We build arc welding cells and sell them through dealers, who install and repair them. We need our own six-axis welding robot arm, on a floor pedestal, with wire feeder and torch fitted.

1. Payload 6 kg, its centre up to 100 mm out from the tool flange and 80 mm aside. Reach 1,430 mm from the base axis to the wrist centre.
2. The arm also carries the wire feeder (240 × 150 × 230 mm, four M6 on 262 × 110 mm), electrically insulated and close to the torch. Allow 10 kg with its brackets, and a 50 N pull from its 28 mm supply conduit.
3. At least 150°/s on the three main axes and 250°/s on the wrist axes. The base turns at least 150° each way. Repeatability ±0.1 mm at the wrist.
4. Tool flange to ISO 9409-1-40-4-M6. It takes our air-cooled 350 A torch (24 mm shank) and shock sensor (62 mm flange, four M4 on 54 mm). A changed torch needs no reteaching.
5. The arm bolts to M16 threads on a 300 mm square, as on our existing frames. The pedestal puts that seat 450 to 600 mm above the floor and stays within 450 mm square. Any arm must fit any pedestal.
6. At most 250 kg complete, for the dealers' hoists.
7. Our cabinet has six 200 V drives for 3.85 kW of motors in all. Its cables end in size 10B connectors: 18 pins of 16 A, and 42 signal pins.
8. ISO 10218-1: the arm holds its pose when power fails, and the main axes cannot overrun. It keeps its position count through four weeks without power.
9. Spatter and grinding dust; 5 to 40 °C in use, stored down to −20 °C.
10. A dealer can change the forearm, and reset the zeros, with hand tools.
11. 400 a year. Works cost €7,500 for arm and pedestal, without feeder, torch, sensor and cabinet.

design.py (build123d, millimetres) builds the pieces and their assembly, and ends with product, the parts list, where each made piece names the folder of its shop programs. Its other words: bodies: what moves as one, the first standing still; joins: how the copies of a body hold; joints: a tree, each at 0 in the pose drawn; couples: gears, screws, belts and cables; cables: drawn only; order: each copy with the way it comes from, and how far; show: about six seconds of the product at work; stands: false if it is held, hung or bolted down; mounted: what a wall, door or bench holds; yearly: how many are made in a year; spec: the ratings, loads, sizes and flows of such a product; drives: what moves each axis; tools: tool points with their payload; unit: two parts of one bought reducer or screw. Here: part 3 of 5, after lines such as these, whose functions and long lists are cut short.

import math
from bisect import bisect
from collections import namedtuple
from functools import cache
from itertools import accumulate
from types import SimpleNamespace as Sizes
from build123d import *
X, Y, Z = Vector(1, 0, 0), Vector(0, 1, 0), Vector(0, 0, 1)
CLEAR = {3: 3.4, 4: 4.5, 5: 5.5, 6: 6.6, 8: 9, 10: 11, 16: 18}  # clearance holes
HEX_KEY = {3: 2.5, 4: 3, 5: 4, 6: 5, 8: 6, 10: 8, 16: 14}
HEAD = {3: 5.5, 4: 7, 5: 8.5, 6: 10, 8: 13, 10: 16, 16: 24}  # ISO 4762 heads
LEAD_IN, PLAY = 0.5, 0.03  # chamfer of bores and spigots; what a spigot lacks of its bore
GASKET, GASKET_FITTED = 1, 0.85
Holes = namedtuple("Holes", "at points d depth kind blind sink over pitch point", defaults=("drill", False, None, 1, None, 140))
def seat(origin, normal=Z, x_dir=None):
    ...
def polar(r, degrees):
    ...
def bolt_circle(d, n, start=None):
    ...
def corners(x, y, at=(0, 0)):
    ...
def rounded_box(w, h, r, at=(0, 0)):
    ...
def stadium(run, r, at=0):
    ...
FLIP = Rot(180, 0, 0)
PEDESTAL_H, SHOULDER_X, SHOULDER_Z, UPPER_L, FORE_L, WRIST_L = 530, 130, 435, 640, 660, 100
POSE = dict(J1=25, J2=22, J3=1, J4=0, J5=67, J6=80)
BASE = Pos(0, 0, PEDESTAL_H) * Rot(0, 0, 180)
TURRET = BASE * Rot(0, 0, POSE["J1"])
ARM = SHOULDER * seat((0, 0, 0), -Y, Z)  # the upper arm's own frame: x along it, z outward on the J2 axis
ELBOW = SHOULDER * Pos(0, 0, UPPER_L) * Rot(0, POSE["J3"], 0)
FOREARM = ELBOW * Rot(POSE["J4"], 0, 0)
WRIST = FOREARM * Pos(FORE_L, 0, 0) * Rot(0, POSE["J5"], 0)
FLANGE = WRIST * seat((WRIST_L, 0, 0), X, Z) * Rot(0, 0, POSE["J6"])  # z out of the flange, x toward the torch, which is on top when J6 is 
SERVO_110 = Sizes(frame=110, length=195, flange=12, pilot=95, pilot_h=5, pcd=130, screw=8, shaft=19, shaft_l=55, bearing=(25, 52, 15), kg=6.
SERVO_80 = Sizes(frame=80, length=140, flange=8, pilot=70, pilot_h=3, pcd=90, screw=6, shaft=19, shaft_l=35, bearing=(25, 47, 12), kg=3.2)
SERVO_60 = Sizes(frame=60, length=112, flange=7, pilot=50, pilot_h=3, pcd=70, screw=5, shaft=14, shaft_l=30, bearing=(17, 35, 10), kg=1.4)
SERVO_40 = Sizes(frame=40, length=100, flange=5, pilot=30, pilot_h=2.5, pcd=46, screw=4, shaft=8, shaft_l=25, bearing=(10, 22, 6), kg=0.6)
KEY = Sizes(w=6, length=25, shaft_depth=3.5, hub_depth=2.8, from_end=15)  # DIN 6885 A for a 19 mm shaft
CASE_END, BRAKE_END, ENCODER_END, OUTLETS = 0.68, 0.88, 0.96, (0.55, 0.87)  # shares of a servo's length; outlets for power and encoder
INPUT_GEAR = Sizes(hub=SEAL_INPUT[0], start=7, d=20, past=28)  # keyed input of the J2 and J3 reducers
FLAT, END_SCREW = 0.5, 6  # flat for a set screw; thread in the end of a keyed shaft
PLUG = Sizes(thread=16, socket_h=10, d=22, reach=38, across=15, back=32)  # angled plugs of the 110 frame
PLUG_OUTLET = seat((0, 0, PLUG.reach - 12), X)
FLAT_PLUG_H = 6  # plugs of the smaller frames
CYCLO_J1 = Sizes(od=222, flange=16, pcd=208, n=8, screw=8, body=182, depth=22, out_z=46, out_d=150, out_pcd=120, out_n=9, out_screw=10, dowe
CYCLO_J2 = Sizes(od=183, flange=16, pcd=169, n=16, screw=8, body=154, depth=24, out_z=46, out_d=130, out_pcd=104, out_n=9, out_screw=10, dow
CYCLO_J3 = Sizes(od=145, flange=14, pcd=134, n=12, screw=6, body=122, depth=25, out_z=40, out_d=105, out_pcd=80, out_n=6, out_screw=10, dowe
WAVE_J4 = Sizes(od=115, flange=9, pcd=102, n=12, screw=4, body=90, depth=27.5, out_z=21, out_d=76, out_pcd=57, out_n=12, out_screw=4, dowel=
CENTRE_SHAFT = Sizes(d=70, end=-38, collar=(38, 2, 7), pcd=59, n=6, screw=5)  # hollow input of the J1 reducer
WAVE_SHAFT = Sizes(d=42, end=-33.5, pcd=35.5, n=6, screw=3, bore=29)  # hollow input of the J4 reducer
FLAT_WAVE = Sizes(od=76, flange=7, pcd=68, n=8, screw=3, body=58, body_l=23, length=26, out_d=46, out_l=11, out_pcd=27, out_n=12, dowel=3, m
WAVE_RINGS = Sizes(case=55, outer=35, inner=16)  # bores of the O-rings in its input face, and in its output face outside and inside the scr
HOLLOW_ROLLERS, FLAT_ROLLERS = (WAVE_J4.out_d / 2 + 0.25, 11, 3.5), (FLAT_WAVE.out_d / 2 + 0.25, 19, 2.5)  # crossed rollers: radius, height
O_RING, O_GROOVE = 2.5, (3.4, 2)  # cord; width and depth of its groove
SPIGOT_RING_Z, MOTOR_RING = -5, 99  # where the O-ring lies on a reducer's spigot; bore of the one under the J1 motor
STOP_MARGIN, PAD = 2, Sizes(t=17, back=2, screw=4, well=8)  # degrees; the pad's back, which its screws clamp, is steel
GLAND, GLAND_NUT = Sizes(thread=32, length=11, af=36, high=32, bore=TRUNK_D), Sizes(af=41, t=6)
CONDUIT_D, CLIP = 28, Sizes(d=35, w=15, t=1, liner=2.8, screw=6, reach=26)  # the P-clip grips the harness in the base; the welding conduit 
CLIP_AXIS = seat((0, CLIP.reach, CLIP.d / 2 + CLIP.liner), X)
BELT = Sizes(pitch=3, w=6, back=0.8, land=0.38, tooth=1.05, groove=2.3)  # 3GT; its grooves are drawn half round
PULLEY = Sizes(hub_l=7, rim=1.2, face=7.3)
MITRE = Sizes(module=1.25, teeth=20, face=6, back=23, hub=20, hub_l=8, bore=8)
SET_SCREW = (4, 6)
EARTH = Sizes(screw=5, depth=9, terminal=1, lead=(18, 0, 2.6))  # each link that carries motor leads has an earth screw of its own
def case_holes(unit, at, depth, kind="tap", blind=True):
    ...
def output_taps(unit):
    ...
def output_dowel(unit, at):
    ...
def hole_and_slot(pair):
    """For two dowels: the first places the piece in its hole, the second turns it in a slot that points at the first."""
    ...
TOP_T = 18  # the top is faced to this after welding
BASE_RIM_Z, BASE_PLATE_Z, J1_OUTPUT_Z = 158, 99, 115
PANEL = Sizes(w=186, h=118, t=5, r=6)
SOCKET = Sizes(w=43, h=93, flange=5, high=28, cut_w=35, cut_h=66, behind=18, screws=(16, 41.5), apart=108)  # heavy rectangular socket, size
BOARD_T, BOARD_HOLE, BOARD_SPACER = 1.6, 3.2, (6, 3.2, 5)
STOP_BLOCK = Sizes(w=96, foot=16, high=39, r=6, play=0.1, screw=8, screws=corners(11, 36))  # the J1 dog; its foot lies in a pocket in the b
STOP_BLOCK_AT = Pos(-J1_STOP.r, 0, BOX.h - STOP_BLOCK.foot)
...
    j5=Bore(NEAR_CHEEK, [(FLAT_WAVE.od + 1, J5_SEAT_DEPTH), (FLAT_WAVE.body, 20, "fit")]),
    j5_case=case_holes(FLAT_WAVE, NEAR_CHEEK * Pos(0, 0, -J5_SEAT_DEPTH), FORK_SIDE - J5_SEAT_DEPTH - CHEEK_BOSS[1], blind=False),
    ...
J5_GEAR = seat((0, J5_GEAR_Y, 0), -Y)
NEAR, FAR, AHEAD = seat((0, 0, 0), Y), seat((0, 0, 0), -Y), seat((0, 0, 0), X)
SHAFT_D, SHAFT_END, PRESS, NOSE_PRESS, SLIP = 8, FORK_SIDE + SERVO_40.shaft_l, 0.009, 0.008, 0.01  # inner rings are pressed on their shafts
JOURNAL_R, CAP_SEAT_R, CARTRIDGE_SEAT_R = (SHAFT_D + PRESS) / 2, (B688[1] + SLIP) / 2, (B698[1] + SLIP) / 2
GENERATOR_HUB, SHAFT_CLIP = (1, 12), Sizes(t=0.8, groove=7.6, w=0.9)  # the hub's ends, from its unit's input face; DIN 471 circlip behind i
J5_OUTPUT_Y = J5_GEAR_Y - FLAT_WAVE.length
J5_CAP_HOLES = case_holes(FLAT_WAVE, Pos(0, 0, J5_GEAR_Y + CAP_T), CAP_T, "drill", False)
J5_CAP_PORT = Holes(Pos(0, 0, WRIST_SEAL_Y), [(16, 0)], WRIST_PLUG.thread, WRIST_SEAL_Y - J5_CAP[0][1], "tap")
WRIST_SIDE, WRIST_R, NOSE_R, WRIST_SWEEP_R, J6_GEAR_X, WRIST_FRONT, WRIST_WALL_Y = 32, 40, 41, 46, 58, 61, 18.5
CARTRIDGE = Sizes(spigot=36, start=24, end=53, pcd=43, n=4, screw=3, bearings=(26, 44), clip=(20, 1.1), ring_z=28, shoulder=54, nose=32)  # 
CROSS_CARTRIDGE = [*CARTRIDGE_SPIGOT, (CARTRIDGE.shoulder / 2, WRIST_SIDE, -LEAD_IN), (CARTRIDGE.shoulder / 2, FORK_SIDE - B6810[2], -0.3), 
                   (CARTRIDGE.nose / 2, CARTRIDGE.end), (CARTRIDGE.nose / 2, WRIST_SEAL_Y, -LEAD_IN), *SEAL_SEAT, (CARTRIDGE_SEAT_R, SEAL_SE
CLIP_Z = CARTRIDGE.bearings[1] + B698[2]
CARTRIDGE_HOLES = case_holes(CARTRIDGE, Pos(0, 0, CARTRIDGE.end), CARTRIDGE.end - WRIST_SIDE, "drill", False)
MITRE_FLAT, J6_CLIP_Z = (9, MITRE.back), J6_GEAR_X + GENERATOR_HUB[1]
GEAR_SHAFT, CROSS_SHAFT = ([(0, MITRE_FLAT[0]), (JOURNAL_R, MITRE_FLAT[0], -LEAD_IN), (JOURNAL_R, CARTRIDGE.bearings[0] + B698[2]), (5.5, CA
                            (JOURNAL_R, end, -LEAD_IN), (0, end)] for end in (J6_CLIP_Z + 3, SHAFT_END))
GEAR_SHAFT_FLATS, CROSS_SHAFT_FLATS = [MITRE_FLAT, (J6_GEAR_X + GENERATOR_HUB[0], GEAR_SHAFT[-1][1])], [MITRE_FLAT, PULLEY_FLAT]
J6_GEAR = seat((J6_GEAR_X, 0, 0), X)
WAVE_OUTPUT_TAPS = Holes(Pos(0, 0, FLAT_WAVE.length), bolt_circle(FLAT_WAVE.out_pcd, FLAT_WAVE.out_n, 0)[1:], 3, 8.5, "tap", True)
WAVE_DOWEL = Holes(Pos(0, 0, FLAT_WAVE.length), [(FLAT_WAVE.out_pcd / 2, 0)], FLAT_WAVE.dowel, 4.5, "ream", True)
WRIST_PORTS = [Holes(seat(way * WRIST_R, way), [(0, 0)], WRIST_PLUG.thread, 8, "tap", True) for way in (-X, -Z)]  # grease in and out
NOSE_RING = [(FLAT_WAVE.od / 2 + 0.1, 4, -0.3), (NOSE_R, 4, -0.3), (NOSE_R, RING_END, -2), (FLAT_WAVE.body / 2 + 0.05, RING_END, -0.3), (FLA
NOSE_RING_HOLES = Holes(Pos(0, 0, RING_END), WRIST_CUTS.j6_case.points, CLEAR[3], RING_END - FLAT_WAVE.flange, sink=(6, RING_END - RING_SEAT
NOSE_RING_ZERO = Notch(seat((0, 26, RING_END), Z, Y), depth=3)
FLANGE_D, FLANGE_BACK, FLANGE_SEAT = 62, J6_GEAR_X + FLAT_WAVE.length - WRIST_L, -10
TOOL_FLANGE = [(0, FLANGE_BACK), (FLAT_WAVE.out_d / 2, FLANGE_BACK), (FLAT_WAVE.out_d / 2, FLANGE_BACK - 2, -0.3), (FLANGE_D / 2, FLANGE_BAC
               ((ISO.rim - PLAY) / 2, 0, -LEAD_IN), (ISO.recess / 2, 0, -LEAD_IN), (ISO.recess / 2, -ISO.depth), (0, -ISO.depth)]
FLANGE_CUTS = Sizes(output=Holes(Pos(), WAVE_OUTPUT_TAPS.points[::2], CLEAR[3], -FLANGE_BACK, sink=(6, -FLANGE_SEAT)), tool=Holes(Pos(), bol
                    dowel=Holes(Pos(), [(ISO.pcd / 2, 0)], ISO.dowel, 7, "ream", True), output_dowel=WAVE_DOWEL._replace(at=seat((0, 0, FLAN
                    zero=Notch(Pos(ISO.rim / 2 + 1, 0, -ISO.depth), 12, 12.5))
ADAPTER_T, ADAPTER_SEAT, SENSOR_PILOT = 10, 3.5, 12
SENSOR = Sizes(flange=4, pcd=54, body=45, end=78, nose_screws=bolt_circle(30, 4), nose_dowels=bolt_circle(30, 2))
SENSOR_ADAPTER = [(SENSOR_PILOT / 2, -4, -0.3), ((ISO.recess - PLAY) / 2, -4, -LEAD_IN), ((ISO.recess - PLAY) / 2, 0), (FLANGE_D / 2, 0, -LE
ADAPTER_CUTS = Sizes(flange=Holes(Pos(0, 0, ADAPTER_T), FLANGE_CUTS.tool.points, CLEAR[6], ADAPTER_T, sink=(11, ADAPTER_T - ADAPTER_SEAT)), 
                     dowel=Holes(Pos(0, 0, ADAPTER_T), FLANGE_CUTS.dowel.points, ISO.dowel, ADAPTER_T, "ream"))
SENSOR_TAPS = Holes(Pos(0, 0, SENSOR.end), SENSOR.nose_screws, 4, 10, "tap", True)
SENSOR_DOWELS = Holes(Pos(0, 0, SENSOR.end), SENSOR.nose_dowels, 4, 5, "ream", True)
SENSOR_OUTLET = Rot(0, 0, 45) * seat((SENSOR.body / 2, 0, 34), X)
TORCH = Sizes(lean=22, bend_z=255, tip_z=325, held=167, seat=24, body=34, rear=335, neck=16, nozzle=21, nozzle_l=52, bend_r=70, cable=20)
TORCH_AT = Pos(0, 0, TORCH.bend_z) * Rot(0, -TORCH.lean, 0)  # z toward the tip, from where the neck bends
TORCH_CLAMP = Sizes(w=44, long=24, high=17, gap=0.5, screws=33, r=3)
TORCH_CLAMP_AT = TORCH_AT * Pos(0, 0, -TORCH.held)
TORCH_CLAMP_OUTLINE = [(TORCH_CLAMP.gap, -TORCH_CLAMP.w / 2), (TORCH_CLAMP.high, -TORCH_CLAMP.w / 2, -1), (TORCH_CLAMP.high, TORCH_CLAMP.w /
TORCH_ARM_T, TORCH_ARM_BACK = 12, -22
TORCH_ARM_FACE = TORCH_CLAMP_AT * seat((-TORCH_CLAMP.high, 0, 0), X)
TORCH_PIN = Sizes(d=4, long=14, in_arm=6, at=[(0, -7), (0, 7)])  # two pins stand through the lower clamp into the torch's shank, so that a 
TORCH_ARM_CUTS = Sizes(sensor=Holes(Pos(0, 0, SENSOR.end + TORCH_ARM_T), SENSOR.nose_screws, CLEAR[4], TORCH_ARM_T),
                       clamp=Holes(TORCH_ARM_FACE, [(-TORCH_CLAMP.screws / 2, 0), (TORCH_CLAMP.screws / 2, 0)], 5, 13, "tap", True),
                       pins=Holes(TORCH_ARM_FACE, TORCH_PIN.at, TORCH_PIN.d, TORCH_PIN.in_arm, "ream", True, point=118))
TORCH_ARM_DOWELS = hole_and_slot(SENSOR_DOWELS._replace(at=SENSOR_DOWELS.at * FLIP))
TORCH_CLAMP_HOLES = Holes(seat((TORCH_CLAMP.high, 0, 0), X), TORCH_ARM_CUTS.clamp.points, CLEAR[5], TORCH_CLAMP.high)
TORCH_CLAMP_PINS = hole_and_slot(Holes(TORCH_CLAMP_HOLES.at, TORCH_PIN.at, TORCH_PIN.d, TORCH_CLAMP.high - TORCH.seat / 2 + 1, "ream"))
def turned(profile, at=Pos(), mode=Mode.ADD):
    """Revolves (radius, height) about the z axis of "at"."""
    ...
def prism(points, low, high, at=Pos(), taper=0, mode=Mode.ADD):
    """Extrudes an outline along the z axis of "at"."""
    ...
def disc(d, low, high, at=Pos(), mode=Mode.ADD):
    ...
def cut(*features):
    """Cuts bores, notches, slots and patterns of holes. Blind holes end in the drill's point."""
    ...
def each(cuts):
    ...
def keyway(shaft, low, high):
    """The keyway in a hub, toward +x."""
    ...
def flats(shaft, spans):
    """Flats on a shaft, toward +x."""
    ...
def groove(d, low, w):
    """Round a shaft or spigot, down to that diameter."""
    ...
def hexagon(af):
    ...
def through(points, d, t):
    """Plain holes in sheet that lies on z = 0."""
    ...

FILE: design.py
def make_cross_cartridge():
    with BuildPart() as cartridge:
        turned(CROSS_CARTRIDGE)
        groove(CARTRIDGE.spigot - 2 * O_GROOVE[1], CARTRIDGE.ring_z - O_GROOVE[0] / 2, O_GROOVE[0])
        disc(CARTRIDGE.clip[0], CLIP_Z, CLIP_Z + CARTRIDGE.clip[1], mode=Mode.SUBTRACT)  # groove for a DIN 472 circlip
        cut(CARTRIDGE_HOLES)
    return cartridge.part


def make_gear_shaft():
    with BuildPart() as shaft:
        turned(GEAR_SHAFT)
        groove(SHAFT_CLIP.groove, J6_CLIP_Z, SHAFT_CLIP.w)
        flats(SHAFT_D, GEAR_SHAFT_FLATS)
    return shaft.part


def make_cross_shaft():
    with BuildPart() as shaft:
        turned(CROSS_SHAFT)
        flats(SHAFT_D, CROSS_SHAFT_FLATS)
    return shaft.part


def make_nose_ring():
    with BuildPart() as ring:
        turned(NOSE_RING)
        cut(NOSE_RING_HOLES, NOSE_RING_ZERO)
    return ring.part


def make_tool_flange():
    with BuildPart() as flange:
        turned(TOOL_FLANGE)
        cut(*each(FLANGE_CUTS))
    return flange.part


def make_sensor_adapter():
    with BuildPart() as adapter:
        turned(SENSOR_ADAPTER)
        cut(*each(ADAPTER_CUTS))
    return adapter.part


def torch_arm_outline():
    """Seen along y: flat on the sensor, and raised at its end to a face that leans as the torch does."""
    tip = (TORCH_ARM_FACE * Pos(0, TORCH_CLAMP.long / 2)).position
    heel = tip.X + (tip.Z - SENSOR.end) * math.tan(math.radians(TORCH.lean))
    top = SENSOR.end + TORCH_ARM_T
    return [(TORCH_ARM_BACK, SENSOR.end), (heel, SENSOR.end, 1), (tip.X, tip.Z, 1), (tip.X - 12, tip.Z - 2, 3), (tip.X - 22, top, 11), (TORCH_ARM_BACK, top, 3)]


def make_torch_arm():
    with BuildPart() as arm:
        prism(torch_arm_outline(), -TORCH_CLAMP.w / 2, TORCH_CLAMP.w / 2, FAR)
        cut(*each(TORCH_ARM_CUTS), *each(TORCH_ARM_DOWELS))
    return arm.part


def make_torch_clamp():
    c = TORCH_CLAMP
    with BuildPart() as half:
        prism(TORCH_CLAMP_OUTLINE, -c.long / 2, c.long / 2)
        disc(TORCH.seat, -c.long, c.long, mode=Mode.SUBTRACT)
        cut(TORCH_CLAMP_HOLES, *each(TORCH_CLAMP_PINS))
    return half.part


# ======== Bought: servos. The flange seats on z = 0, the shaft points up, the leads leave toward +x.


def servo_sizes(m):
    corner = m.pcd / 2 - HEAD[m.screw] / 2 - 1  # the body's corners are cut back for the screws
    room = min(corner, m.frame / 2) - m.frame / 22
    body = [(x, y, -(m.frame - corner * math.sqrt(2))) for x, y in corners(m.frame / 2, m.frame / 2)]
    return Sizes(body=body, room=room, drum=0.58 * room, joint=-CASE_END * m.length, front=-2 - m.bearing[2], journal=m.bearing[0] / 2)


def outlet_at(m, share):
    return seat((m.frame / 2, 0, -share * m.length), X)


def outlet(m, share):
    if m is SERVO_110:
        prism(rounded_box(26, 26, 3), -1, 3, outlet_at(m, share))
        disc(PLUG.thread, 3, PLUG.socket_h, outlet_at(m, share))
    else:
        prism(rounded_box(m.frame / 3, m.frame / 5, 1.5), -1, m.frame / 12, outlet_at(m, share))


def face_groove(bore, at):
    """A groove in the plane z = 0 of "at" for an O-ring of that bore."""
    turned(corners(O_GROOVE[0] / 2, O_GROOVE[1], ((bore + O_RING) / 2, 0)), at, Mode.SUBTRACT)


def make_servo_case(m):
    s = servo_sizes(m)
    with BuildPart() as case:
        prism(rounded_box(m.frame, m.frame, m.frame / 9), -m.flange, 0)
        prism(s.body, s.joint, -m.flange)
        turned([(0, 0), ((m.pilot - PLAY) / 2, 0), ((m.pilot - PLAY) / 2, m.pilot_h, -LEAD_IN), (0, m.pilot_h)])
        outlet(m, OUTLETS[0])
        turned([(0, s.joint), (s.room, s.joint), (s.room, s.front), (m.bearing[1] / 2, s.front), (m.bearing[1] / 2, -2), (s.journal + 0.5, -2), (s.journal + 0.5, m.pilot_h), (0, m.pilot_h)], mode=Mode.SUBTRACT)
        cut(Holes(Pos(), bolt_circle(m.pcd, 4), CLEAR[m.screw], m.flange))
        if m is SERVO_110:
            face_groove(MOTOR_RING, Pos())
    return case.part


def make_servo_cap(m):
    s = servo_sizes(m)
    with BuildPart() as cap:
        prism(s.body, -m.length, s.joint)
        chamfer(cap.edges().group_by(Axis.Z)[0], m.frame / 30)
        outlet(m, OUTLETS[1])
        wall = s.joint - m.bearing[2]
        turned([(0, s.joint), (m.bearing[1] / 2, s.joint), (m.bearing[1] / 2, wall), (s.room, wall), (s.room, 3 - m.length, 2), (0, 3 - m.length)], mode=Mode.SUBTRACT)
    return cap.part


def make_servo_stator(m):
    s = servo_sizes(m)
    low, high, heads = s.joint + 2, s.front - 2, m.frame / 12
    with BuildPart() as stator:
        turned([(s.drum + 0.5, low + heads), (s.drum + 2, low, 1), (s.room - 1, low, 1), (s.room, low + heads), (s.room, high - heads), (s.room - 1, high, 1), (s.drum + 2, high, 1), (s.drum + 0.5, high - heads)])
    return stator.part


def make_servo_bearings(m):
    s = servo_sizes(m)
    with BuildPart() as pair:
        for low in (s.front, s.joint - m.bearing[2]):
            turned([(s.journal + 0.02, low), (m.bearing[1] / 2, low), (m.bearing[1] / 2, low + m.bearing[2]), (s.journal + 0.02, low + m.bearing[2])])
    return pair.part


def make_servo_brake(m):
    s = servo_sizes(m)
    high, low = s.joint - m.bearing[2], -BRAKE_END * m.length
    with BuildPart() as brake:
        turned([(s.journal + 0.5, low), (s.room - 2, low, -1), (s.room - 2, high), (m.bearing[1] / 2 + 1, high), (m.bearing[1] / 2 + 1, high - 1), (s.journal + 0.5, high - 1)])
    return brake.part


def make_servo_encoder(m):
    s = servo_sizes(m)
    high, low = -BRAKE_END * m.length, -ENCODER_END * m.length
    with BuildPart() as encoder:
        turned([(0, low), (0.7 * s.room, low, -1), (0.7 * s.room, high), (s.journal + 0.5, high), (s.journal + 0.5, high - 5), (0, high - 5)])
    return encoder.part


def shaft_end_tap(m):
    return Holes(Pos(0, 0, m.shaft_l), [(0, 0)], END_SCREW, 16, "tap", True)


def key_at(m):
    return seat((m.shaft / 2 - KEY.shaft_depth, 0, m.shaft_l - KEY.from_end), X, Z)


def make_servo_rotor(m):
    s = servo_sizes(m)
    tail, low, high, r = -BRAKE_END * m.length - 4, s.joint + 2 + m.frame / 12, s.front - 2 - m.frame / 12, (m.shaft - 0.01) / 2
    with BuildPart() as rotor:
        turned([(0, tail), (s.journal, tail), (s.journal, low), (s.drum, low), (s.drum, high), (s.journal, high), (s.journal, m.pilot_h + 1), (r, m.pilot_h + 1), (r, m.shaft_l, -LEAD_IN), (0, m.shaft_l)])
        if m.shaft == SERVO_110.shaft:
            prism(stadium(KEY.length - KEY.w, KEY.w / 2), 0, KEY.w, key_at(m), mode=Mode.SUBTRACT)
            cut(shaft_end_tap(m))
        else:
            flats(m.shaft, [(m.pilot_h + 2, m.shaft_l)])
    return rotor.part


def make_flat_plugs(m):
    """The power and signal plugs of a small servo; their leads leave sideways."""
    with BuildPart() as plugs:
        for share in OUTLETS:
            prism(rounded_box(m.frame / 3, m.frame / 5 + 2, 2), m.frame / 12, m.frame / 12 + FLAT_PLUG_H, outlet_at(m, share))
    return plugs.part


@cache
def make_motor_plug():
    """Screws onto its socket at z = 0; the lead leaves toward +x."""
    p = PLUG
    with BuildPart() as plug:
        turned([(p.thread / 2, 3, -LEAD_IN), (p.d / 2 + 1, 3, -LEAD_IN), (p.d / 2 + 1, 14, -LEAD_IN), (p.d / 2, 14), (p.d / 2, p.reach, 6), (0, p.reach), (0, p.socket_h + 1), (p.thread / 2, p.socket_h + 1)])
        turned([(0, 0), (p.across / 2 + 1, 0), (p.across / 2 + 1, p.back - 10), (p.across / 2, p.back - 10), (p.across / 2, p.back, 2), (0, p.back)], PLUG_OUTLET)
    return plug.part


# ======== Bought: reducers


def ball_rows(u):
    return [(u.out_d / 2 + 0.5, z) for z in (u.ball + 2 - u.depth, u.out_z - 10 - u.ball)]


def races(rows, ball, mode):
    for r, z in rows:
        with Locations((0, 0, z)):
            Torus(r, ball / 2, mode=mode)


def make_cycloidal_case(u):
    r, end, bore = (u.body - PLAY) / 2, u.out_z - 8, u.out_d / 2 + 1
    with BuildPart() as case:
        turned([(bore, -u.depth), (r, -u.depth, -1), (r, 0), (u.od / 2, 0, -LEAD_IN), (u.od / 2, u.flange, -LEAD_IN), (r, u.flange), (r, end, -1), (bore, end)])
        turned(corners(O_GROOVE[1], O_GROOVE[0] / 2, (u.body / 2, SPIGOT_RING_Z)), mode=Mode.SUBTRACT)
        races(ball_rows(u), u.ball, Mode.SUBTRACT)
        cut(case_holes(u, Pos(0, 0, u.flange), u.flange, "drill", False))
    return case.part


def make_cycloidal_bearings(u):
    with BuildPart() as rows:
        races(ball_rows(u), u.ball - 0.04, Mode.ADD)
    return rows.part


def make_cycloidal_output(u):
    r, mouth = (u.out_d - PLAY) / 2, CENTRE_SHAFT.d / 2 + 0.05 if u is CYCLO_J1 else INPUT_GEAR.hub / 2 + 1
    with BuildPart() as output:
        turned([(mouth, 1 - u.depth, -1), (r, 1 - u.depth), (r, u.out_z, -LEAD_IN), (u.bore / 2, u.out_z, -LEAD_IN), (u.bore / 2, u.mouth_z), (mouth, u.mouth_z)])
        races(ball_rows(u), u.ball, Mode.SUBTRACT)
        if u is CYCLO_J1:
            collar, low, high = CENTRE_SHAFT.collar
            disc(2 * collar + 0.2, low - 0.05, high + 0.05, mode=Mode.SUBTRACT)
            cut(J1_WINDOWS)
        face_groove(u.face_ring, Pos(0, 0, u.out_z))
        cut(output_taps(u), output_dowel(u, Pos(0, 0, u.out_z)))
    return output.part


def input_taps(shaft, depth):
    return Holes(seat((0, 0, shaft.end), -Z), bolt_circle(shaft.pcd, shaft.n), shaft.screw, depth, "tap", True)


def make_centre_shaft():
    r, (collar, low, high) = (CENTRE_SHAFT.d - PLAY) / 2, CENTRE_SHAFT.collar
    with BuildPart() as shaft:
        turned([(CYCLO_J1.bore / 2, CENTRE_SHAFT.end, -LEAD_IN), (r, CENTRE_SHAFT.end, -1), (r, low), (collar, low), (collar, high), (CYCLO_J1.bore / 2, high)])
        cut(input_taps(CENTRE_SHAFT, 11))
    return shaft.part


def make_input_gear(m):
    """In its motor's frame."""
    g, end = INPUT_GEAR, m.shaft_l + INPUT_GEAR.past
    with BuildPart() as gear:
        turned([(m.shaft / 2, g.start, -LEAD_IN), (g.hub / 2, g.start, -1.5), (g.hub / 2, m.shaft_l + 3, -1), (g.d / 2, m.shaft_l + 3), (g.d / 2, end, -1), (CLEAR[END_SCREW] / 2, end), (CLEAR[END_SCREW] / 2, m.shaft_l), (m.shaft / 2, m.shaft_l)])
        keyway(m.shaft, g.start, m.shaft_l)
    return gear.part


def roller_ring(r, z, size):
    return [(r - size, z), (r, z - size), (r + size, z), (r, z + size)]


def make_crossed_rollers(r, z, size):
    with BuildPart() as rollers:
        turned(roller_ring(r, z, size - 0.03))
    return rollers.part


def make_hollow_wave_housing():
    u, r, shaft = WAVE_J4, (WAVE_J4.body - PLAY) / 2, WAVE_SHAFT.d / 2 + 0.05
    with BuildPart() as housing:
        turned([(shaft, -u.depth), (r, -u.depth, -1), (r, 0), (u.od / 2, 0, -LEAD_IN), (u.od / 2, u.flange, -LEAD_IN), (r, u.flange), (r, u.out_z - 4, -LEAD_IN), (u.out_d / 2 + 0.5, u.out_z - 4), (u.out_d / 2 + 0.5, 3), (31.5, 3), (31.5, -19), (shaft, -19)])
        turned(roller_ring(*HOLLOW_ROLLERS), mode=Mode.SUBTRACT)
        cut(case_holes(u, Pos(0, 0, u.flange), u.flange, "drill", False))
    return housing.part


def make_hollow_wave_output():
    u, r = WAVE_J4, (WAVE_J4.out_d - PLAY) / 2
    with BuildPart() as output:
        turned([(u.bore / 2, 4), (30.4, 4), (30.4, -17), (31.3, -17), (31.3, 4), (r, 4), (r, u.out_z, -LEAD_IN), (u.bore / 2, u.out_z, -LEAD_IN)])
        turned(roller_ring(*HOLLOW_ROLLERS), mode=Mode.SUBTRACT)
        cut(output_taps(u), output_dowel(u, Pos(0, 0, u.out_z)))
    return output.part


def make_hollow_wave_generator():
    s, r, nose = WAVE_SHAFT, (WAVE_SHAFT.d - PLAY) / 2, WAVE_J4.bore / 2 - 0.05
    with BuildPart() as generator:
        turned([(s.bore / 2, s.end, -LEAD_IN), (r, s.end, -LEAD_IN), (r, -16), (30.2, -16), (30.2, -7), (nose, -7), (nose, WAVE_J4.out_z - 1), (s.bore / 2, WAVE_J4.out_z - 1, -LEAD_IN)])
        cut(input_taps(s, 8))
    return generator.part


@cache
def make_flat_wave_housing():
    u, r, od, step = FLAT_WAVE, (FLAT_WAVE.body - PLAY) / 2, (FLAT_WAVE.od - PLAY) / 2, FLAT_WAVE.length - FLAT_WAVE.out_l - 0.5
    with BuildPart() as housing:
        turned([(u.mouth / 2, 0, -0.3), (od, 0, -LEAD_IN), (od, u.flange, -LEAD_IN), (r, u.flange), (r, u.body_l, -LEAD_IN), (u.out_d / 2 + 0.5, u.body_l), (u.out_d / 2 + 0.5, step), (21.7, step), (21.7, 2.5), (u.mouth / 2, 2.5)])
        turned(roller_ring(*FLAT_ROLLERS), mode=Mode.SUBTRACT)
        face_groove(WAVE_RINGS.case, Pos())
        cut(case_holes(u, Pos(0, 0, u.flange), u.flange, "drill", False))
    return housing.part


@cache
def make_flat_wave_output():
    u, r, back, bore = FLAT_WAVE, (FLAT_WAVE.out_d - PLAY) / 2, FLAT_WAVE.length - FLAT_WAVE.out_l, (FLAT_WAVE.bore + SLIP) / 2
    with BuildPart() as output:
        turned([(bore, back, -LEAD_IN), (20.8, back), (20.8, 3), (21.5, 3), (21.5, back), (r, back), (r, u.length, -LEAD_IN), (bore, u.length)])
        turned(roller_ring(*FLAT_ROLLERS), mode=Mode.SUBTRACT)
        for ring in (WAVE_RINGS.outer, WAVE_RINGS.inner):
            face_groove(ring, Pos(0, 0, u.length))
        cut(WAVE_OUTPUT_TAPS, WAVE_DOWEL)
    return output.part


@cache
def make_flat_wave_generator():
    bore, (low, high) = JOURNAL_R + SLIP / 2, GENERATOR_HUB
    with BuildPart() as generator:
        turned([(bore, low, -0.3), (6.5, low), (6.5, 4), (20.6, 4), (20.6, 11), (6.5, 11), (6.5, high), (bore, high)])
        prism(corners(1, 2.5, (SHAFT_D / 2 - FLAT + 1.02, 0)), low + 1, high)  # the flat of its D bore
    return generator.part


# ======== Bought: belts, pulleys, gears, bearings and seals


def make_belt(teeth, length):
    """Round its pulleys, the first at the origin and the second on the x axis."""
    (r1, r2), c = map(pitch_r, teeth), belt_centres(teeth, length)
    lean = math.asin((r1 - r2) / c)
    wrap, run = r1 * (math.pi / 2 + lean), c * math.cos(lean)

    def point(s, h):
        """s along the pitch line from the far side of the first pulley, h outside it."""
        t = math.pi - min(abs(s), wrap) / r1 - max(abs(s) - wrap - run, 0) / r2
        along = min(max(abs(s) - wrap, 0), run)
        x, r = c * along / run, r1 + (r2 - r1) * along / run + h
        return x + r * math.cos(t), math.copysign(1, s) * r * math.sin(t)

    half = length * BELT.pitch / 2
    tooth = [(-0.85, 0), (-0.45, BELT.tooth), (0.45, BELT.tooth), (0.85, 0)]
    with BuildPart() as belt:
        with BuildSketch():
            with BuildLine():
                for a, b in ((wrap, wrap + run), (-wrap, -wrap - run)):
                    Line(point(a, BELT.back), point(b, BELT.back))
                for end, middle in ((wrap, 0), (wrap + run, half)):
                    ThreePointArc(point(end, BELT.back), point(middle, BELT.back), point(-end, BELT.back))
            make_face()
            add(Face(Wire.make_polygon([point(k * BELT.pitch - half + u, -BELT.land - depth) for k in range(length) for u, depth in tooth])), mode=Mode.SUBTRACT)
        extrude(amount=BELT.w / 2, both=True)
    return belt.part


def set_screw_tap(bore, z):
    return Holes(seat((bore / 2 + 6, 0, z), X), [(0, 0)], SET_SCREW[0], 6.5, "tap")


def set_screw_at(bore, z):
    return seat((bore / 2 - FLAT + SET_SCREW[1], 0, z), X)


@cache
def make_pulley(teeth, bore):
    r, low = pitch_r(teeth) - BELT.land, PULLEY.hub_l + PULLEY.rim
    high = low + PULLEY.face
    with BuildPart() as pulley:
        turned([(bore / 2, 0, -0.3), (bore / 2 + 6, 0, -0.3), (bore / 2 + 6, PULLEY.hub_l), (r + 2, PULLEY.hub_l), (r + 2, low), (r, low), (r, high), (r + 2, high), (r + 2, high + PULLEY.rim), (bore / 2, high + PULLEY.rim, -0.3)])
        with Locations((0, 0, (low + high) / 2)), PolarLocations(r, teeth):
            Cylinder(BELT.groove / 2, PULLEY.face, mode=Mode.SUBTRACT)
        cut(set_screw_tap(bore, PULLEY.hub_l / 2))
    return pulley.part


def make_j4_pulley():
    with BuildPart() as pulley:
        turned(J4_PULLEY)
        for at in J4_GROOVES.points:
            disc(J4_GROOVES.d, 0, -J4_GROOVES.depth, J4_GROOVES.at * Pos(*at), Mode.SUBTRACT)
        cut(J4_PULLEY_HOLES)
    return pulley.part


@cache
def make_mitre_gear():
    """The apex of its pitch cone is the origin."""
    g, r = MITRE, MITRE.module * MITRE.teeth / 2
    inner, tip, root = 1 - g.face / (r * math.sqrt(2)), g.module / math.sqrt(2), 1.25 * g.module / math.sqrt(2)
    flank = [(0.53, -1.25), (0.6, -0.6), (0.84, 0), (1.1, 0.6), (1.5, 1.25)]  # half a gap's width at each height, in modules
    gap = [Vector(r + h * g.module / math.sqrt(2), way * w * g.module, r - h * g.module / math.sqrt(2)) for way in (1, -1) for w, h in flank[::way]]
    with BuildPart() as gear:
        turned([(g.bore / 2, inner * (r + root)), (inner * (r - root), inner * (r + root)), (inner * (r + tip), inner * (r - tip)), (r + tip, r - tip), (g.hub / 2, g.back - g.hub_l), (g.hub / 2, g.back, -0.3), (g.bore / 2, g.back, -0.3)])
        tool = Solid.make_loft([Wire.make_polygon([p * share for p in gap]) for share in (inner - 0.03, 1.03)], ruled=True)
        add([Rot(0, 0, (k + 0.5) * 360 / g.teeth) * tool for k in range(g.teeth)], mode=Mode.SUBTRACT)
        cut(set_screw_tap(g.bore, g.back - g.hub_l / 2))
    return gear.part


@cache
def make_inner_ring(bearing):
    bore, _, width, ring = bearing
    with BuildPart() as part:
        turned([(bore / 2, 0, -0.15), (ring / 2, 0), (ring / 2, width), (bore / 2, width, -0.15)])
    return part.part


@cache
def make_outer_ring(bearing):
    _, outside, width, ring = bearing
    with BuildPart() as part:
        turned([(ring / 2 + 0.2, 0), (outside / 2, 0, -0.3), (outside / 2, width, -0.3), (ring / 2 + 0.2, width)])
    return part.part


@cache
def make_lip_seal(seal):
    """The air side lies on z = 0."""
    r, h, w = seal[0] / 2, (seal[1] - seal[0]) / 2, seal[2]
    ring = [(0.93, 0), (1, 0.1), (1, 0.9), (0.93, 1), (0.76, 1), (0.72, 0.95), (0.72, 0.28)]
    lip = [(0.3, 0.28), (0.25, 0.42), (0.3, 0.56), (0.4, 0.66), (0.3, 0.76), (0.36, 0.88), (0.23, 0.95), (0, 0.72), (0.22, 0)]
    with BuildPart() as part:
        turned([*((r + a * h, b * w) for a, b in ring), *((r + a * w, b * w) for a, b in lip)])
    return part.part


@cache
def make_o_ring(bore):
    with BuildPart() as ring:
        Torus((bore + O_RING) / 2, O_RING / 2)
    return ring.part


@cache
def make_circlip():
    r = CARTRIDGE.clip[0] / 2
    with BuildPart() as clip:
        disc(2 * r, 0, 1)
        disc(2 * r - 3.5, 0, 1, Pos(0, -0.4), Mode.SUBTRACT)
        for way in (1, -1):
            disc(3.8, 0, 1, Pos(*polar(r - 2, way * 33 - 90)))
        prism(corners(2.4, r / 2, (0, -r)), 0, 1, mode=Mode.SUBTRACT)
        through([polar(r - 2, way * 33 - 90) for way in (1, -1)], 2, 1)
    return clip.part


@cache
def make_shaft_circlip():
    r, t = SHAFT_CLIP.groove / 2, SHAFT_CLIP.t
    eyes = [polar(r + 1.7, way * 22) for way in (1, -1)]
    with BuildPart() as clip:
        disc(2 * r + 2.4, 0, t, Pos(-0.3, 0))
        for at in eyes:
            disc(3, 0, t, Pos(*at))
        disc(2 * r, 0, t, mode=Mode.SUBTRACT)
        prism(corners(r / 2, 0.7, (r + 1, 0)), 0, t, mode=Mode.SUBTRACT)
        through(eyes, 1.2, t)
    return clip.part


# ======== Bought: fasteners and fittings


@cache
def make_screw(d, length):
    """ISO 4762."""
    with BuildPart() as screw:
        turned([(0, -length), (d / 2, -length, -min(0.12 * d, 0.6)), (d / 2, 0), (HEAD[d] / 2, 0), (HEAD[d] / 2, d, -0.09 * d), (0, d)])
        prism(hexagon(HEX_KEY[d]), 0.45 * d, d, mode=Mode.SUBTRACT)
    return screw.part


@cache
def make_headless(d, length, key, socket):
    """A set screw or a screw plug."""
    with BuildPart() as screw:
        turned([(0, -length), (d / 2, -length, -LEAD_IN), (d / 2, 0), (0, 0)])
        prism(hexagon(key), -socket, 0, mode=Mode.SUBTRACT)
    return screw.part


def make_jack_screw():
    with BuildPart() as screw:
        turned([(0, -JACK.length), (JACK.screw / 2, -JACK.length, -LEAD_IN), (JACK.screw / 2, 0), (0, 0)])
        prism(hexagon(JACK.af), 0, JACK.head, Rot(0, 0, 30))
    return screw.part


def dowel_length(d):
    return max(2 * d, 8)


@cache
def make_dowel(d, length):
    with BuildPart() as pin:
        turned([(0, 0), (d / 2, 0, -0.1 * d), (d / 2, length, -0.1 * d), (0, length)])
    return pin.part


@cache
def make_sleeve(outside, bore, length):
    """A washer, spacer or insulator."""
    with BuildPart() as sleeve:
        disc(outside, 0, length)
        through([(0, 0)], bore, length)
    return sleeve.part


@cache
def make_key():
    with BuildPart() as key:
        prism(stadium(KEY.length - KEY.w, KEY.w / 2), 0, KEY.w)
        chamfer(key.edges().group_by(Axis.Z)[0] + key.edges().group_by(Axis.Z)[-1], 0.3)
    return key.part


def make_stop_pad(sizes):
    with BuildPart() as pad:
        prism(rounded_box(sizes.long, sizes.w, 2), 0, PAD.t)
        cut(Holes(Pos(0, 0, PAD.t), sizes.screws, CLEAR[PAD.screw], PAD.t, sink=(PAD.well, PAD.t - PAD.back)))
    return pad.part


@cache
def make_fitting(thread, length, af, high, bore):
    """A gland, vent or round socket: thread below z = 0, hexagon and dome above."""
    with BuildPart() as fitting:
        turned([(0, -length), (thread / 2, -length, -LEAD_IN), (thread / 2, 0), (0.46 * af, 0), (0.46 * af, high, af / 5), (0, high)])
        prism(hexagon(af), 0, high / 5)
        prism(hexagon(0.95 * af), 0.4 * high, 0.7 * high)
        disc(bore, -length, high, mode=Mode.SUBTRACT)
    return fitting.part


@cache
def make_gland_nut():
    with BuildPart() as nut:
        prism(hexagon(GLAND_NUT.af), -GLAND_NUT.t, 0)
        disc(GLAND.thread, -GLAND_NUT.t, 0, mode=Mode.SUBTRACT)
    return nut.part


def make_socket(columns, rows, pin):
    s = SOCKET
    with BuildPart() as socket:
        prism(rounded_box(s.w, s.h, 4), 0, s.flange)
        prism(rounded_box(s.w - 2, s.cut_h + 7, 5), s.flange, s.high)
        prism(rounded_box(s.cut_w, s.cut_h, 3), s.high - 10, s.high, mode=Mode.SUBTRACT)
        prism(rounded_box(s.cut_w - 1, s.cut_h - 1, 3), -s.behind, 0)
        with Locations((0, 0, s.high - 10)), GridLocations(24 / columns, 54 / rows, columns, rows):
            Cylinder(pin / 2, 16)
        with Locations(*[Pos(x, y, s.high - 8) * Rot(0, 90, 0) for x, y in corners(s.w / 2, 22)]):
            Cylinder(2.5, 4)
        through(corners(*s.screws), CLEAR[4], s.flange)
    return socket.part


@cache
def make_ring_terminal():
    with BuildPart() as terminal:
        prism([(-5, -5, 4.9), (9, -5, 3), (9, 5, 3), (-5, 5, 4.9)], 0, EARTH.terminal)
        disc(5, 7, EARTH.lead[0], seat((0, 0, EARTH.lead[2]), X))
        through([(0, 0)], LOCK_WASHER[1], EARTH.terminal)
    return terminal.part


@cache
def make_p_clip():
    """The screw stands on the origin, what it holds runs along x."""
    with BuildPart() as clip:
        disc(CLIP.d + 2 * CLIP.liner, -CLIP.w / 2, CLIP.w / 2, CLIP_AXIS)
        prism([(-CLIP.w / 2, -CLIP.w / 2, 6), (CLIP.w / 2, -CLIP.w / 2, 6), (CLIP.w / 2, CLIP.reach - 2), (-CLIP.w / 2, CLIP.reach - 2)], 0, 2 * CLIP.t)
        disc(CLIP.d, -CLIP.w, CLIP.w, CLIP_AXIS, Mode.SUBTRACT)
        through([(0, 0)], CLEAR[CLIP.screw], 2 * CLIP.t)
    return clip.part


@cache
def make_hose_clamp_half():
    c = HOSE_CLAMP
    with BuildPart() as half:
        prism(rounded_box(c.long, c.w, 5), 0, c.high)
        disc(c.bore, -c.long, c.long, seat((0, 0, c.high), X), Mode.SUBTRACT)
        through(HOSE_CLAMP_TAPS.points, CLEAR[6], c.high)
    return half.part


# ======== Bought: welding gear


def make_feeder_case():
    f, wall = FEEDER, FEEDER.wall
    plan = lambda inset: [(f.long / 2 - inset, f.w / 2 - inset, -f.bevel), (inset - f.long / 2, f.w / 2 - inset, 4), (inset - f.long / 2, inset - f.w / 2, 4), (f.long / 2 - inset, inset - f.w / 2, -f.bevel)]
    with BuildPart() as case:
        prism(plan(0), 0, f.h)
        chamfer(case.edges().group_by(Axis.Z)[-1], 3)
        prism(plan(wall), wall, f.h - 2 * wall, mode=Mode.SUBTRACT)
        for x, y in FEEDER_SCREWS:
            prism(rounded_box(f.ear + 4, f.ear, 4, (x - math.copysign(2, x), math.copysign(f.ear_y, y))), 0, f.ear_t)
        through(FEEDER_SCREWS, CLEAR[6], f.ear_t)
        door = seat((-f.bevel / 2, f.w / 2, f.h / 2), Y)
        prism(rounded_box(f.long - f.bevel - 20, f.h - 24, 6), 0, 1.5, door)
        turned([(0, 0), (21, 0), (19, 12, 3), (0, 12)], seat((f.knob[0], f.w / 2, f.knob[1]), Y))
        prism(rounded_box(30, 24, 4, (f.long / 2 - 62, f.w / 2 - 24)), f.h, f.h + 8)  # the door's catch
        turned([(0, 0), (26, 0), (26, 8, 2), (22, 8), (22, 34, 2), (19, 34), (17, f.boot, 3), (0, f.boot)], seat((f.long / 2, 0, f.torch_z), X))
        turned([(0, 0), (8, 0), (8, 8, -1), (5, 8), (5, f.gas[2], -1), (0, f.gas[2])], seat((-f.long / 2, *f.gas[:2]), -X))  # the gas valve's nipple
        disc(f.passage + 0.2, 0, f.long, seat((0, 0, f.torch_z), X), Mode.SUBTRACT)
        cut(Holes(seat((-f.long / 2, 0, 0), -X), [(0, -z) for z in f.leads], f.passage + 0.2, wall))
    return case.part


def make_feeder_drive():
    """Feed plate with four rolls, worm gearbox and motor; wire inlet, current socket and control plug at the rear; the torch cable's coupling at the front."""
    f, rear = FEEDER, -FEEDER.long / 2
    with BuildPart() as drive:
        prism(corners(f.long / 2 - f.wall, 45, (0, f.torch_z)), 10, 22, FAR)
        prism(corners(22, 65, (0, f.torch_z - 20)), rear + f.wall, rear + f.wall + 5, AHEAD)
        for at in corners(26, 15.5, (0, f.torch_z)):
            disc(30, -8, 10, FAR * Pos(*at))
        prism(rounded_box(70, 70, 12, (0, f.torch_z)), 22, 66, FAR)
        disc(44, 15, f.torch_z - 35, Pos(0, -45))
        for z, (d, length) in zip(f.leads, f.fittings):
            turned([(0, -f.wall), (f.passage / 2, -f.wall), (f.passage / 2, 0), (d / 2 + 2, 0), (d / 2 + 2, 10, -1), (d / 2, 10), (d / 2, length, -2), (0, length)], seat((rear, 0, z), -X))
        front = f.long / 2 + f.boot
        turned([(0, 60), (11, 60), (11, 110), (f.passage / 2, 110), (f.passage / 2, front), (12, front), (12, front + f.coupling, -1), (0, front + f.coupling)], seat((0, 0, f.torch_z), X))
    return drive.part


def make_shock_sensor():
    s, top = SENSOR, ADAPTER_T + SENSOR.flange
    with BuildPart() as sensor:
        turned([(0, ADAPTER_T - 3), ((SENSOR_PILOT - PLAY) / 2, ADAPTER_T - 3, -LEAD_IN), ((SENSOR_PILOT - PLAY) / 2, ADAPTER_T), (FLANGE_D / 2, ADAPTER_T, -LEAD_IN), (FLANGE_D / 2, top, -LEAD_IN), (s.body / 2, top), (s.body / 2, s.end - 20, -1),
                (s.body / 2 - 5, s.end - 20), (s.body / 2 - 5, s.end - 14), (s.body / 2 - 1, s.end - 14, -1), (s.body / 2 - 1, s.end, -LEAD_IN), (0, s.end)])
        disc(10, -2, 10, SENSOR_OUTLET)
        cut(SENSOR_TAPS, SENSOR_DOWELS, Holes(Pos(0, 0, top), ADAPTER_CUTS.sensor.points, CLEAR[4], s.flange))
    return sensor.part


def make_torch_handle():
    t = TORCH
    with BuildPart() as handle:
        turned([(0, -t.rear), (t.body / 2 - 5, -t.rear, 2), (t.body / 2 - 2, 50 - t.rear), (t.body / 2, 56 - t.rear), (t.body / 2, -t.held - 24, 4), (0, -t.held - 24)], TORCH_AT)
    return handle.part


def make_torch_neck():
    t = TORCH
    with BuildPart() as neck:
        with BuildLine() as path:
            FilletPolyline((TORCH_AT * Pos(0, 0, 40 - t.held)).position, (0, 0, t.bend_z), (0, 0, t.tip_z - t.nozzle_l), radius=t.bend_r)
        with BuildSketch(Plane(TORCH_AT * Pos(0, 0, 40 - t.held))):
            Circle(t.neck / 2)
        sweep(path=path.line)
        turned([(0, -24), (t.seat / 2, -24), (t.seat / 2, 16), (15, 16, -1), (15, 42, -2), (0, 42)], TORCH_CLAMP_AT)
        cut(*each(hole_and_slot(Holes(TORCH_CLAMP_AT * seat((-t.seat / 2, 0, 0), -X), TORCH_PIN.at[::-1], TORCH_PIN.d, 3.5, "ream", True))))
    return neck.part

def make_torch_nozzle():
    """The gas nozzle with the contact tip inside."""
    t, back = TORCH, TORCH.tip_z - TORCH.nozzle_l
    with BuildPart() as nozzle:
        turned([(0, back), (t.nozzle / 2, back, -1), (t.nozzle / 2, t.tip_z - 24), (8, t.tip_z - 4), (7, t.tip_z - 4), (9, t.tip_z - 24), (9, back + 12), (3, back + 12), (3, t.tip_z - 6, -1), (0.6, t.tip_z - 6), (0.6, t.tip_z), (0, t.tip_z)])
    return nozzle.part


# ======== Where things go

PEDESTAL_TOP, STOP_BLOCK_SEAT, HOOD_AT = Pos(0, 0, PEDESTAL_H - TOP_T), BASE * STOP_BLOCK_AT, TURRET * Pos(0, 0, DECK_TOP)
PANEL_PLATE = BASE * PANEL_OUT
BATTERY_BOARD_AT = PANEL_PLATE * FLIP * Pos(0, 0, BOARD_SPACER[2])
J1_CASE, J1_OUTPUT, J1_SERVO = TURRET * J1_GEAR, BASE * J1_GEAR, TURRET * J1_MOTOR
J1_CENTRE = TURRET * seat((0, 0, DECK_Z - CENTRE_SHAFT.end), Z, -X)
PINION_AT = J1_SERVO * Pos(0, 0, SERVO_110.pilot_h + 1 + PINION_L)
J2_CASE, J2_OUTPUT, J2_SERVO = TURRET * J2_GEAR, ARM * Pos(0, 0, -J2_SEAT_Y), TURRET * J2_MOTOR
J3_CASE, J3_OUTPUT, J3_SERVO = ELBOW * J3_GEAR, ARM * Pos(UPPER_L, 0, -J3_SEAT_Y), ELBOW * J3_MOTOR
ARM_OPENINGS = [ARM * cuts.cover.at for cuts in ARM_CUTS]
J4_CASE, J4_OUTPUT, J4_SERVO = ELBOW * J4_GEAR, FOREARM * J4_GEAR, ELBOW * J4_MOTOR
J4_ROTOR = ELBOW * seat(J4_MOTOR.position, X, Vector(0, -J4_MOTOR_Y, -J4_MOTOR_Z))
J4_INPUT = ELBOW * seat(J4_GEAR.position, X, Vector(0, J4_MOTOR_Y, J4_MOTOR_Z))
J4_RING = J4_INPUT * seat((0, 0, WAVE_SHAFT.end), -Z)
LID, SHELF_AT, SHELF_TOP, FEEDER_AT = (ELBOW * Pos(x, 0, z) for x, z in ((0, ELBOW_TOP), (0, SHELF_Z), (0, SHELF_Z + SHELF_T), (FEEDER.x, FEEDER_Z)))
JACK_AT = ELBOW * J4_PLATE_AT * J4_PLATE_CUTS.jack.at * Pos(0, 0, J4_PLATE.foot_z - J4_LUG.ledge - JACK.head)
CLAMP_AT = SHELF_TOP * HOSE_CLAMP_AT
NECK, CENTRE, PLATE = FOREARM * NECK_AT, FOREARM * Pos(FORE_L, 0, 0), FOREARM * FORK_PLATE_AT * Pos(0, 0, GASKET_FITTED)
J5_SERVO, J6_SERVO = FOREARM * J5_MOTOR, FOREARM * J6_MOTOR  # their plugs lie in the room between them
MOTOR_PULLEY = Pos(0, 0, PULLEY_Y - FORK_SIDE)
J5_CASE, J5_OUTPUT, J5_INPUT = CENTRE * J5_GEAR, WRIST * J5_GEAR, CENTRE * NEAR
J6_CASE, J6_OUTPUT, J6_CROSS = WRIST * J6_GEAR, FLANGE * Pos(0, 0, FLANGE_BACK - FLAT_WAVE.length), CENTRE * FAR
J6_INPUT = WRIST * AHEAD * Rot(0, 0, 180 / MITRE.teeth - POSE["J5"])
CARTRIDGES, GEAR_SHAFTS = [WRIST * FAR, WRIST * AHEAD], [J6_CROSS, J6_INPUT]
SUPPORT = FOREARM * FAR_CHEEK
TORCH_CLAMPS = [FLANGE * TORCH_CLAMP_AT * Rot(0, 0, turn) for turn in (180, 0)]
PLUGS = {"J1 plug": [J1_SERVO * outlet_at(SERVO_110, share) * Rot(0, 0, 180) for share in OUTLETS], "J2 plug": [J2_SERVO * outlet_at(SERVO_110, share) * Rot(0, 0, 180) for share in OUTLETS]}


def on(frame, holes, grip=0):
    """A place on each hole: "grip" above its mouth, or on the floor of its counterbore."""
    return [frame * holes.at * Pos(x, y, grip - (holes.sink[1] if holes.sink else 0)) for x, y in holes.points]


def at_points(frame, points, z=0):
    return [frame * Pos(x, y, z) for x, y in points]


def lifted(places, z):
    return [at * Pos(0, 0, z) for at in places]


PAD_TAPS = [*((STOP_BLOCK_SEAT, holes) for holes in STOP_BLOCK_TAPS), *((ARM, holes) for holes in DOG_TAPS)]  # two each at J1, J2 and J3
PADS, PAD_SCREWS = [frame * holes.at for frame, holes in PAD_TAPS], [on(frame, holes, PAD.back) for frame, holes in PAD_TAPS]
ARM_COVERS = lifted(ARM_OPENINGS, GASKET_FITTED)
EARTHS = {"base": BASE * BASE_CUTS.earth.at, "turret": TURRET * TURRET_CUTS.earth.at, "upper arm": ARM * ARM_EARTH.at, "elbow": ELBOW * ELBOW_CUTS.earth.at, "forearm": FOREARM * FORK_CUTS.earth.at}
INPUT_ENDS = [on(frame, shaft_end_tap(m), INPUT_GEAR.past)[0] for frame, m in ((J2_SERVO, SERVO_110), (J3_SERVO, SERVO_80))]
SLOT_SEATS = [ELBOW * J4_PLATE_AT * at for at in J4_PLATE_SLOTS]
FEEDER_EARS, CLAMP_SEATS = at_points(FEEDER_AT, FEEDER_SCREWS, FEEDER.ear_t), on(SHELF_TOP, HOSE_CLAMP_TAPS, 2 * HOSE_CLAMP.high)
EARTH_GRIP = EARTH.terminal + LOCK_WASHER[2]
BOARD_GRIP, COVER_GRIP = BOARD_SPACER[2] + BOARD_T, MOTOR_PLATE.t + M4_WASHER[2]
SCREWS = {  # ISO 4762, class 12.9: thread, length, body, places. These and the set screws go in with medium thread locker, which also seals the holes that go through.
    "Base bolt": (16, 40, "base", on(BASE, BASE_CUTS.feet)),
    "Connector plate screw": (5, 16, "base", on(BASE, BASE_CUTS.panel, GASKET_FITTED + PANEL.t)),
    "Socket screw": (4, 10, "base", on(PANEL_PLATE, PANEL_TAPS.sockets, SOCKET.flange)),
    "Battery board screw": (3, 10, "base", on(PANEL_PLATE, PANEL_TAPS.board, BOARD_GRIP)),
    "Base earth screw": (EARTH.screw, 8, "base", lifted([EARTHS["base"]], EARTH_GRIP)),
    "Turret earth screw": (EARTH.screw, 8, "turret", lifted([EARTHS["turret"]], EARTH_GRIP)),
    "Upper arm earth screw": (EARTH.screw, 8, "upper arm", lifted([EARTHS["upper arm"]], EARTH_GRIP)),
    "Elbow earth screw": (EARTH.screw, 8, "elbow", lifted([EARTHS["elbow"]], EARTH_GRIP)),
    "Forearm earth screw": (EARTH.screw, 8, "forearm", lifted([EARTHS["forearm"]], EARTH_GRIP)),
    "Base clip screw": (CLIP.screw, 10, "base", on(BASE, BASE_CUTS.clip, 2 * CLIP.t)),
    "Stop block screw": (STOP_BLOCK.screw, 20, "base", on(STOP_BLOCK_SEAT, STOP_BLOCK_HOLES)),
    "Base pad screw": (PAD.screw, 8, "base", sum(PAD_SCREWS[:2], [])),
    "J1 output screw": (10, 30, "base", on(J1_OUTPUT, output_taps(CYCLO_J1), J1_OUTPUT_Z - BASE_PLATE_Z)),
    "J1 case screw": (8, 30, "turret", on(TURRET, TURRET_CUTS.j1_case, CYCLO_J1.flange)),
    "Hood screw": (5, 20, "turret", on(HOOD_AT, HOOD_CUTS.screws)),
    "Centre gear screw": (5, 16, "J1 centre", on(J1_CENTRE, CENTRE_HOLES)),
    "Pinion screw": (END_SCREW, 16, "J1 rotor", lifted([PINION_AT], END_WASHER[2])),
    "J1 motor screw": (8, 25, "turret", on(TURRET, TURRET_CUTS.j1_motor_taps, SERVO_110.flange)),
    "J2 case screw": (8, 30, "turret", on(TURRET, TURRET_CUTS.j2_case, CYCLO_J2.flange)),
    "J2 motor screw": (8, 20, "turret", on(TURRET, TURRET_CUTS.j2_motor_taps, SERVO_110.flange)),
    "J2 input screw": (END_SCREW, 40, "J2 rotor", lifted(INPUT_ENDS[:1], COPPER_WASHER[2])),
    "J2 output screw": (10, 30, "upper arm", on(J2_OUTPUT, output_taps(CYCLO_J2), HUB_PLATE)),
    "J3 output screw": (10, 30, "upper arm", on(J3_OUTPUT, output_taps(CYCLO_J3), HUB_PLATE)),
    "Arm pad screw": (PAD.screw, 8, "upper arm", sum(PAD_SCREWS[2:], [])),
    "Arm cover screw": (5, 12, "upper arm", [at for cuts in ARM_CUTS for at in on(ARM, cuts.cover, GASKET_FITTED + COVER_T)]),
    "Clip screw": (CLIP.screw, 10, "upper arm", on(ARM, CLIP_TAP, 2 * CLIP.t)),
    "J3 case screw": (6, 25, "elbow", on(ELBOW, ELBOW_CUTS.j3_case, CYCLO_J3.flange)),
    "J3 motor screw": (6, 16, "elbow", on(ELBOW, ELBOW_CUTS.j3_motor_taps, SERVO_80.flange)),
    "J3 input screw": (END_SCREW, 40, "J3 rotor", lifted(INPUT_ENDS[1:], COPPER_WASHER[2])),
    "Dome screw": (4, 16, "elbow", on(ELBOW, ELBOW_CUTS.dome, GASKET_FITTED + DOME_SEAT)),
    "J4 case screw": (4, 16, "elbow", on(ELBOW, ELBOW_CUTS.j4_case, WAVE_J4.flange)),
    "J4 pulley screw": (3, 16, "J4 input", on(J4_RING, J4_PULLEY_HOLES)),
    "J4 motor screw": (5, 16, "elbow", on(ELBOW * J4_PLATE_AT, J4_PLATE_CUTS.motor, SERVO_60.flange)),
    "J4 plate screw": (5, 25, "elbow", lifted(SLOT_SEATS, SLOT_WASHER[2])),
    "Lid screw": (4, 12, "elbow", on(ELBOW, ELBOW_CUTS.lid, LID_T)),
    "Shelf screw": (6, 30, "elbow", at_points(SHELF_TOP, HATCH_SCREWS)),
    "Post screw": (6, 60, "elbow", at_points(SHELF_TOP * Pos(POST.x, 0), POST.screws)),
    "Feeder screw": (6, 20, "elbow", lifted(FEEDER_EARS, M6_WASHER[2])),
    "Hose arm screw": (6, 12, "elbow", at_points(SHELF_TOP, HOSE_ARM_SCREWS, HOSE_ARM.t)),
    "Hose clamp screw": (6, 50, "elbow", lifted(CLAMP_SEATS, M6_WASHER[2])),
    "J4 output screw": (4, 16, "forearm", on(J4_OUTPUT, output_taps(WAVE_J4), NECK_PLATE)),
    "Neck screw": (COLLAR.screw, 16, "forearm", on(NECK, J4_FLANGE_CUTS.neck, COLLAR.front - COLLAR.joint)),
    "Tube screw": (3, 10, "forearm", on(NECK, J4_TUBE_HOLES)),
    "Fork screw": (5, 25, "forearm", at_points(FOREARM * seat((FORK_FLOOR, 0, 0), X), FORK_SCREWS)),
    "J5 case screw": (3, 16, "forearm", on(J5_INPUT, J5_CAP_HOLES)),
    "Retainer screw": (3, 8, "forearm", on(FOREARM, FORK_CUTS.retainer, RETAINER.t)),
    "J5 motor screw": (4, 10, "forearm", on(J5_SERVO, MOTOR_PLATE_TAPS, SERVO_40.flange)),
    "J6 motor screw": (4, 10, "forearm", on(J6_SERVO, MOTOR_PLATE_TAPS, SERVO_40.flange)),
    "J5 plate screw": (4, 16, "forearm", on(FOREARM, FORK_CUTS.j5_plate, COVER_GRIP)),
    "J6 plate screw": (4, 16, "forearm", on(FOREARM, FORK_CUTS.j6_plate, COVER_GRIP)),
    "Fork plate screw": (4, 12, "forearm", on(FOREARM, FORK_CUTS.plate, GASKET_FITTED + FORK_PLATE.t)),
    "Near cover screw": (4, 30, "forearm", on(FOREARM, FORK_CUTS.near_cover, GASKET_FITTED + SIDE_COVER.seat)),
    "Far cover screw": (4, 30, "forearm", on(FOREARM, FORK_CUTS.far_cover, GASKET_FITTED + SIDE_COVER.seat)),
    "J5 output screw": (3, 12, "wrist", on(J5_OUTPUT, WAVE_OUTPUT_TAPS, J5_OUTPUT_Y - WRIST_WALL_Y)),
    "Cross cartridge screw": (3, 30, "wrist", on(CARTRIDGES[0], CARTRIDGE_HOLES)),
    "Front cartridge screw": (3, 30, "wrist", on(CARTRIDGES[1], CARTRIDGE_HOLES)),
    "Nose ring screw": (3, 25, "wrist", on(J6_CASE, NOSE_RING_HOLES)),
    "Flange screw": (3, 12, "flange", on(FLANGE, FLANGE_CUTS.output)),
    "Adapter screw": (6, 12, "flange", on(FLANGE, ADAPTER_CUTS.flange)),
    "Sensor screw": (4, 12, "flange", on(FLANGE, ADAPTER_CUTS.sensor, SENSOR.flange)),
    "Torch arm screw": (4, 20, "flange", on(FLANGE, TORCH_ARM_CUTS.sensor)),
    "Torch clamp screw": (5, 45, "flange", on(FLANGE * TORCH_CLAMP_AT, TORCH_CLAMP_HOLES)),
}
GREASE_PLUGS = {"J1 grease plug": on(TURRET, TURRET_CUTS.j1_plugs, -1), "J2 grease plug": on(TURRET, TURRET_CUTS.j2_plugs), "J3 grease plug": lifted([at * FLIP for at in on(ELBOW, ELBOW_CUTS.j3_plugs)], J3_WALL),
                "Arm grease plug": [at for cuts in ARM_CUTS for at in on(ARM, cuts.drain)], "J1 drain plug": on(BASE, BASE_CUTS.drain_plug, -0.5)}
WRIST_PLUGS = [*on(J5_INPUT, J5_CAP_PORT), *(on(WRIST, port, -0.5)[0] for port in WRIST_PORTS)]
DOWELS = {  # ISO 2338: body, the piece that they are pressed into, its frame and its holes
    "Base dowel": ("base", "Pedestal top", PEDESTAL_TOP, PEDESTAL_CUTS.pins),
    "J1 dowel": ("base", "J1 reducer output", J1_OUTPUT, output_dowel(CYCLO_J1, Pos(0, 0, CYCLO_J1.out_z))),
    "J2 dowel": ("upper arm", "J2 reducer output", J2_OUTPUT, output_dowel(CYCLO_J2, Pos(0, 0, CYCLO_J2.out_z))),
    "J3 dowel": ("upper arm", "J3 reducer output", J3_OUTPUT, output_dowel(CYCLO_J3, Pos(0, 0, CYCLO_J3.out_z))),
    "J4 dowel": ("forearm", "J4 flange", NECK, J4_FLANGE_CUTS.dowel),
    "Neck dowel": ("forearm", "J4 flange", NECK, J4_FLANGE_CUTS.neck_dowel),
    "Fork dowel": ("forearm", "Forearm neck", NECK, NECK_CUTS.fork_dowel),
    "J5 dowel": ("wrist", "J5 reducer output", J5_OUTPUT, WAVE_DOWEL),
    "J6 dowel": ("flange", "J6 reducer output", J6_OUTPUT, WAVE_DOWEL),
    "Tool dowel": ("flange", "Tool flange", FLANGE, FLANGE_CUTS.dowel),
    "Sensor dowel": ("flange", "Shock sensor", FLANGE, SENSOR_DOWELS)}
SET_SCREWS = [  # J4 motor, J5 motor, J6 motor, J5 shaft, cross shaft pulley; the two mitre gears
    J4_ROTOR * set_screw_at(SERVO_60.shaft, J4_HUB_Z + PULLEY.hub_l / 2), *(at * MOTOR_PULLEY * set_screw_at(SHAFT_D, PULLEY.hub_l / 2) for at in (J5_SERVO, J6_SERVO)),
    *(at * set_screw_at(SHAFT_D, PULLEY_Y + PULLEY.hub_l / 2) for at in (J5_INPUT, J6_CROSS)), *(at * set_screw_at(SHAFT_D, MITRE.back - MITRE.hub_l / 2) for at in GEAR_SHAFTS)]


def screws(name):
    d, length, _, places = SCREWS[name]
    return [at * make_screw(d, length) for at in places]


def dowels(name):
    *_, frame, holes = DOWELS[name]
    return [at * make_dowel(holes.d, dowel_length(holes.d)) for at in on(frame, holes, -dowel_length(holes.d) / 2)]


def spigot_ring(spigot):
    return spigot - O_GROOVE[1] - O_RING


def face_ring(frame, z, bore):
    return frame * Pos(0, 0, z - O_GROOVE[1] / 2) * make_o_ring(bore)


# ======== Cables


def xyz(v):
    return [round(c, 5) for c in (v.position if isinstance(v, Location) else v)]


def cable(d, finish, *legs):
    """Each leg is a body, a frame and points in that frame."""
    stops = [(body, (frame * Pos(*p)).position) for body, frame, *points in legs for p in points]
    runs = [(b - a).normalized() for (_, a), (_, b) in zip(stops, stops[1:])]
    ways = [(a + b).normalized() for a, b in zip(runs[:1] + runs, runs + runs[-1:])]
    return {"d": d, "finish": finish, "through": [[body, xyz(p), xyz(way)] for (body, p), way in zip(stops, ways)]}


def ties(route, *stops):
    ring = [polar((route["d"] + TIE_D) / 2, angle) for angle in range(0, 361, 30)]
    return [cable(TIE_D, "white plastic", (body, Plane(at, z_dir=way).location, *ring)) for body, at, way in (route["through"][k] for k in stops)]


def in_bundle(line, across, x, y):
    """The points of a lead that keeps its place (x, y) in a bundle, from the far end of the bundle's centre line back; at its start, x lies along "across"."""
    line, points = [Vector(p) for p in line], []
    runs = [(b - a).normalized() for a, b in zip(line, line[1:])]
    for here, before, after in zip(line, runs[:1] + runs, runs + runs[-1:]):
        way = (before + after).normalized()
        across = (across - way * across.dot(way)).normalized()
        points.append(tuple(here + across * x + across.cross(way) * y))
    return points[::-1]
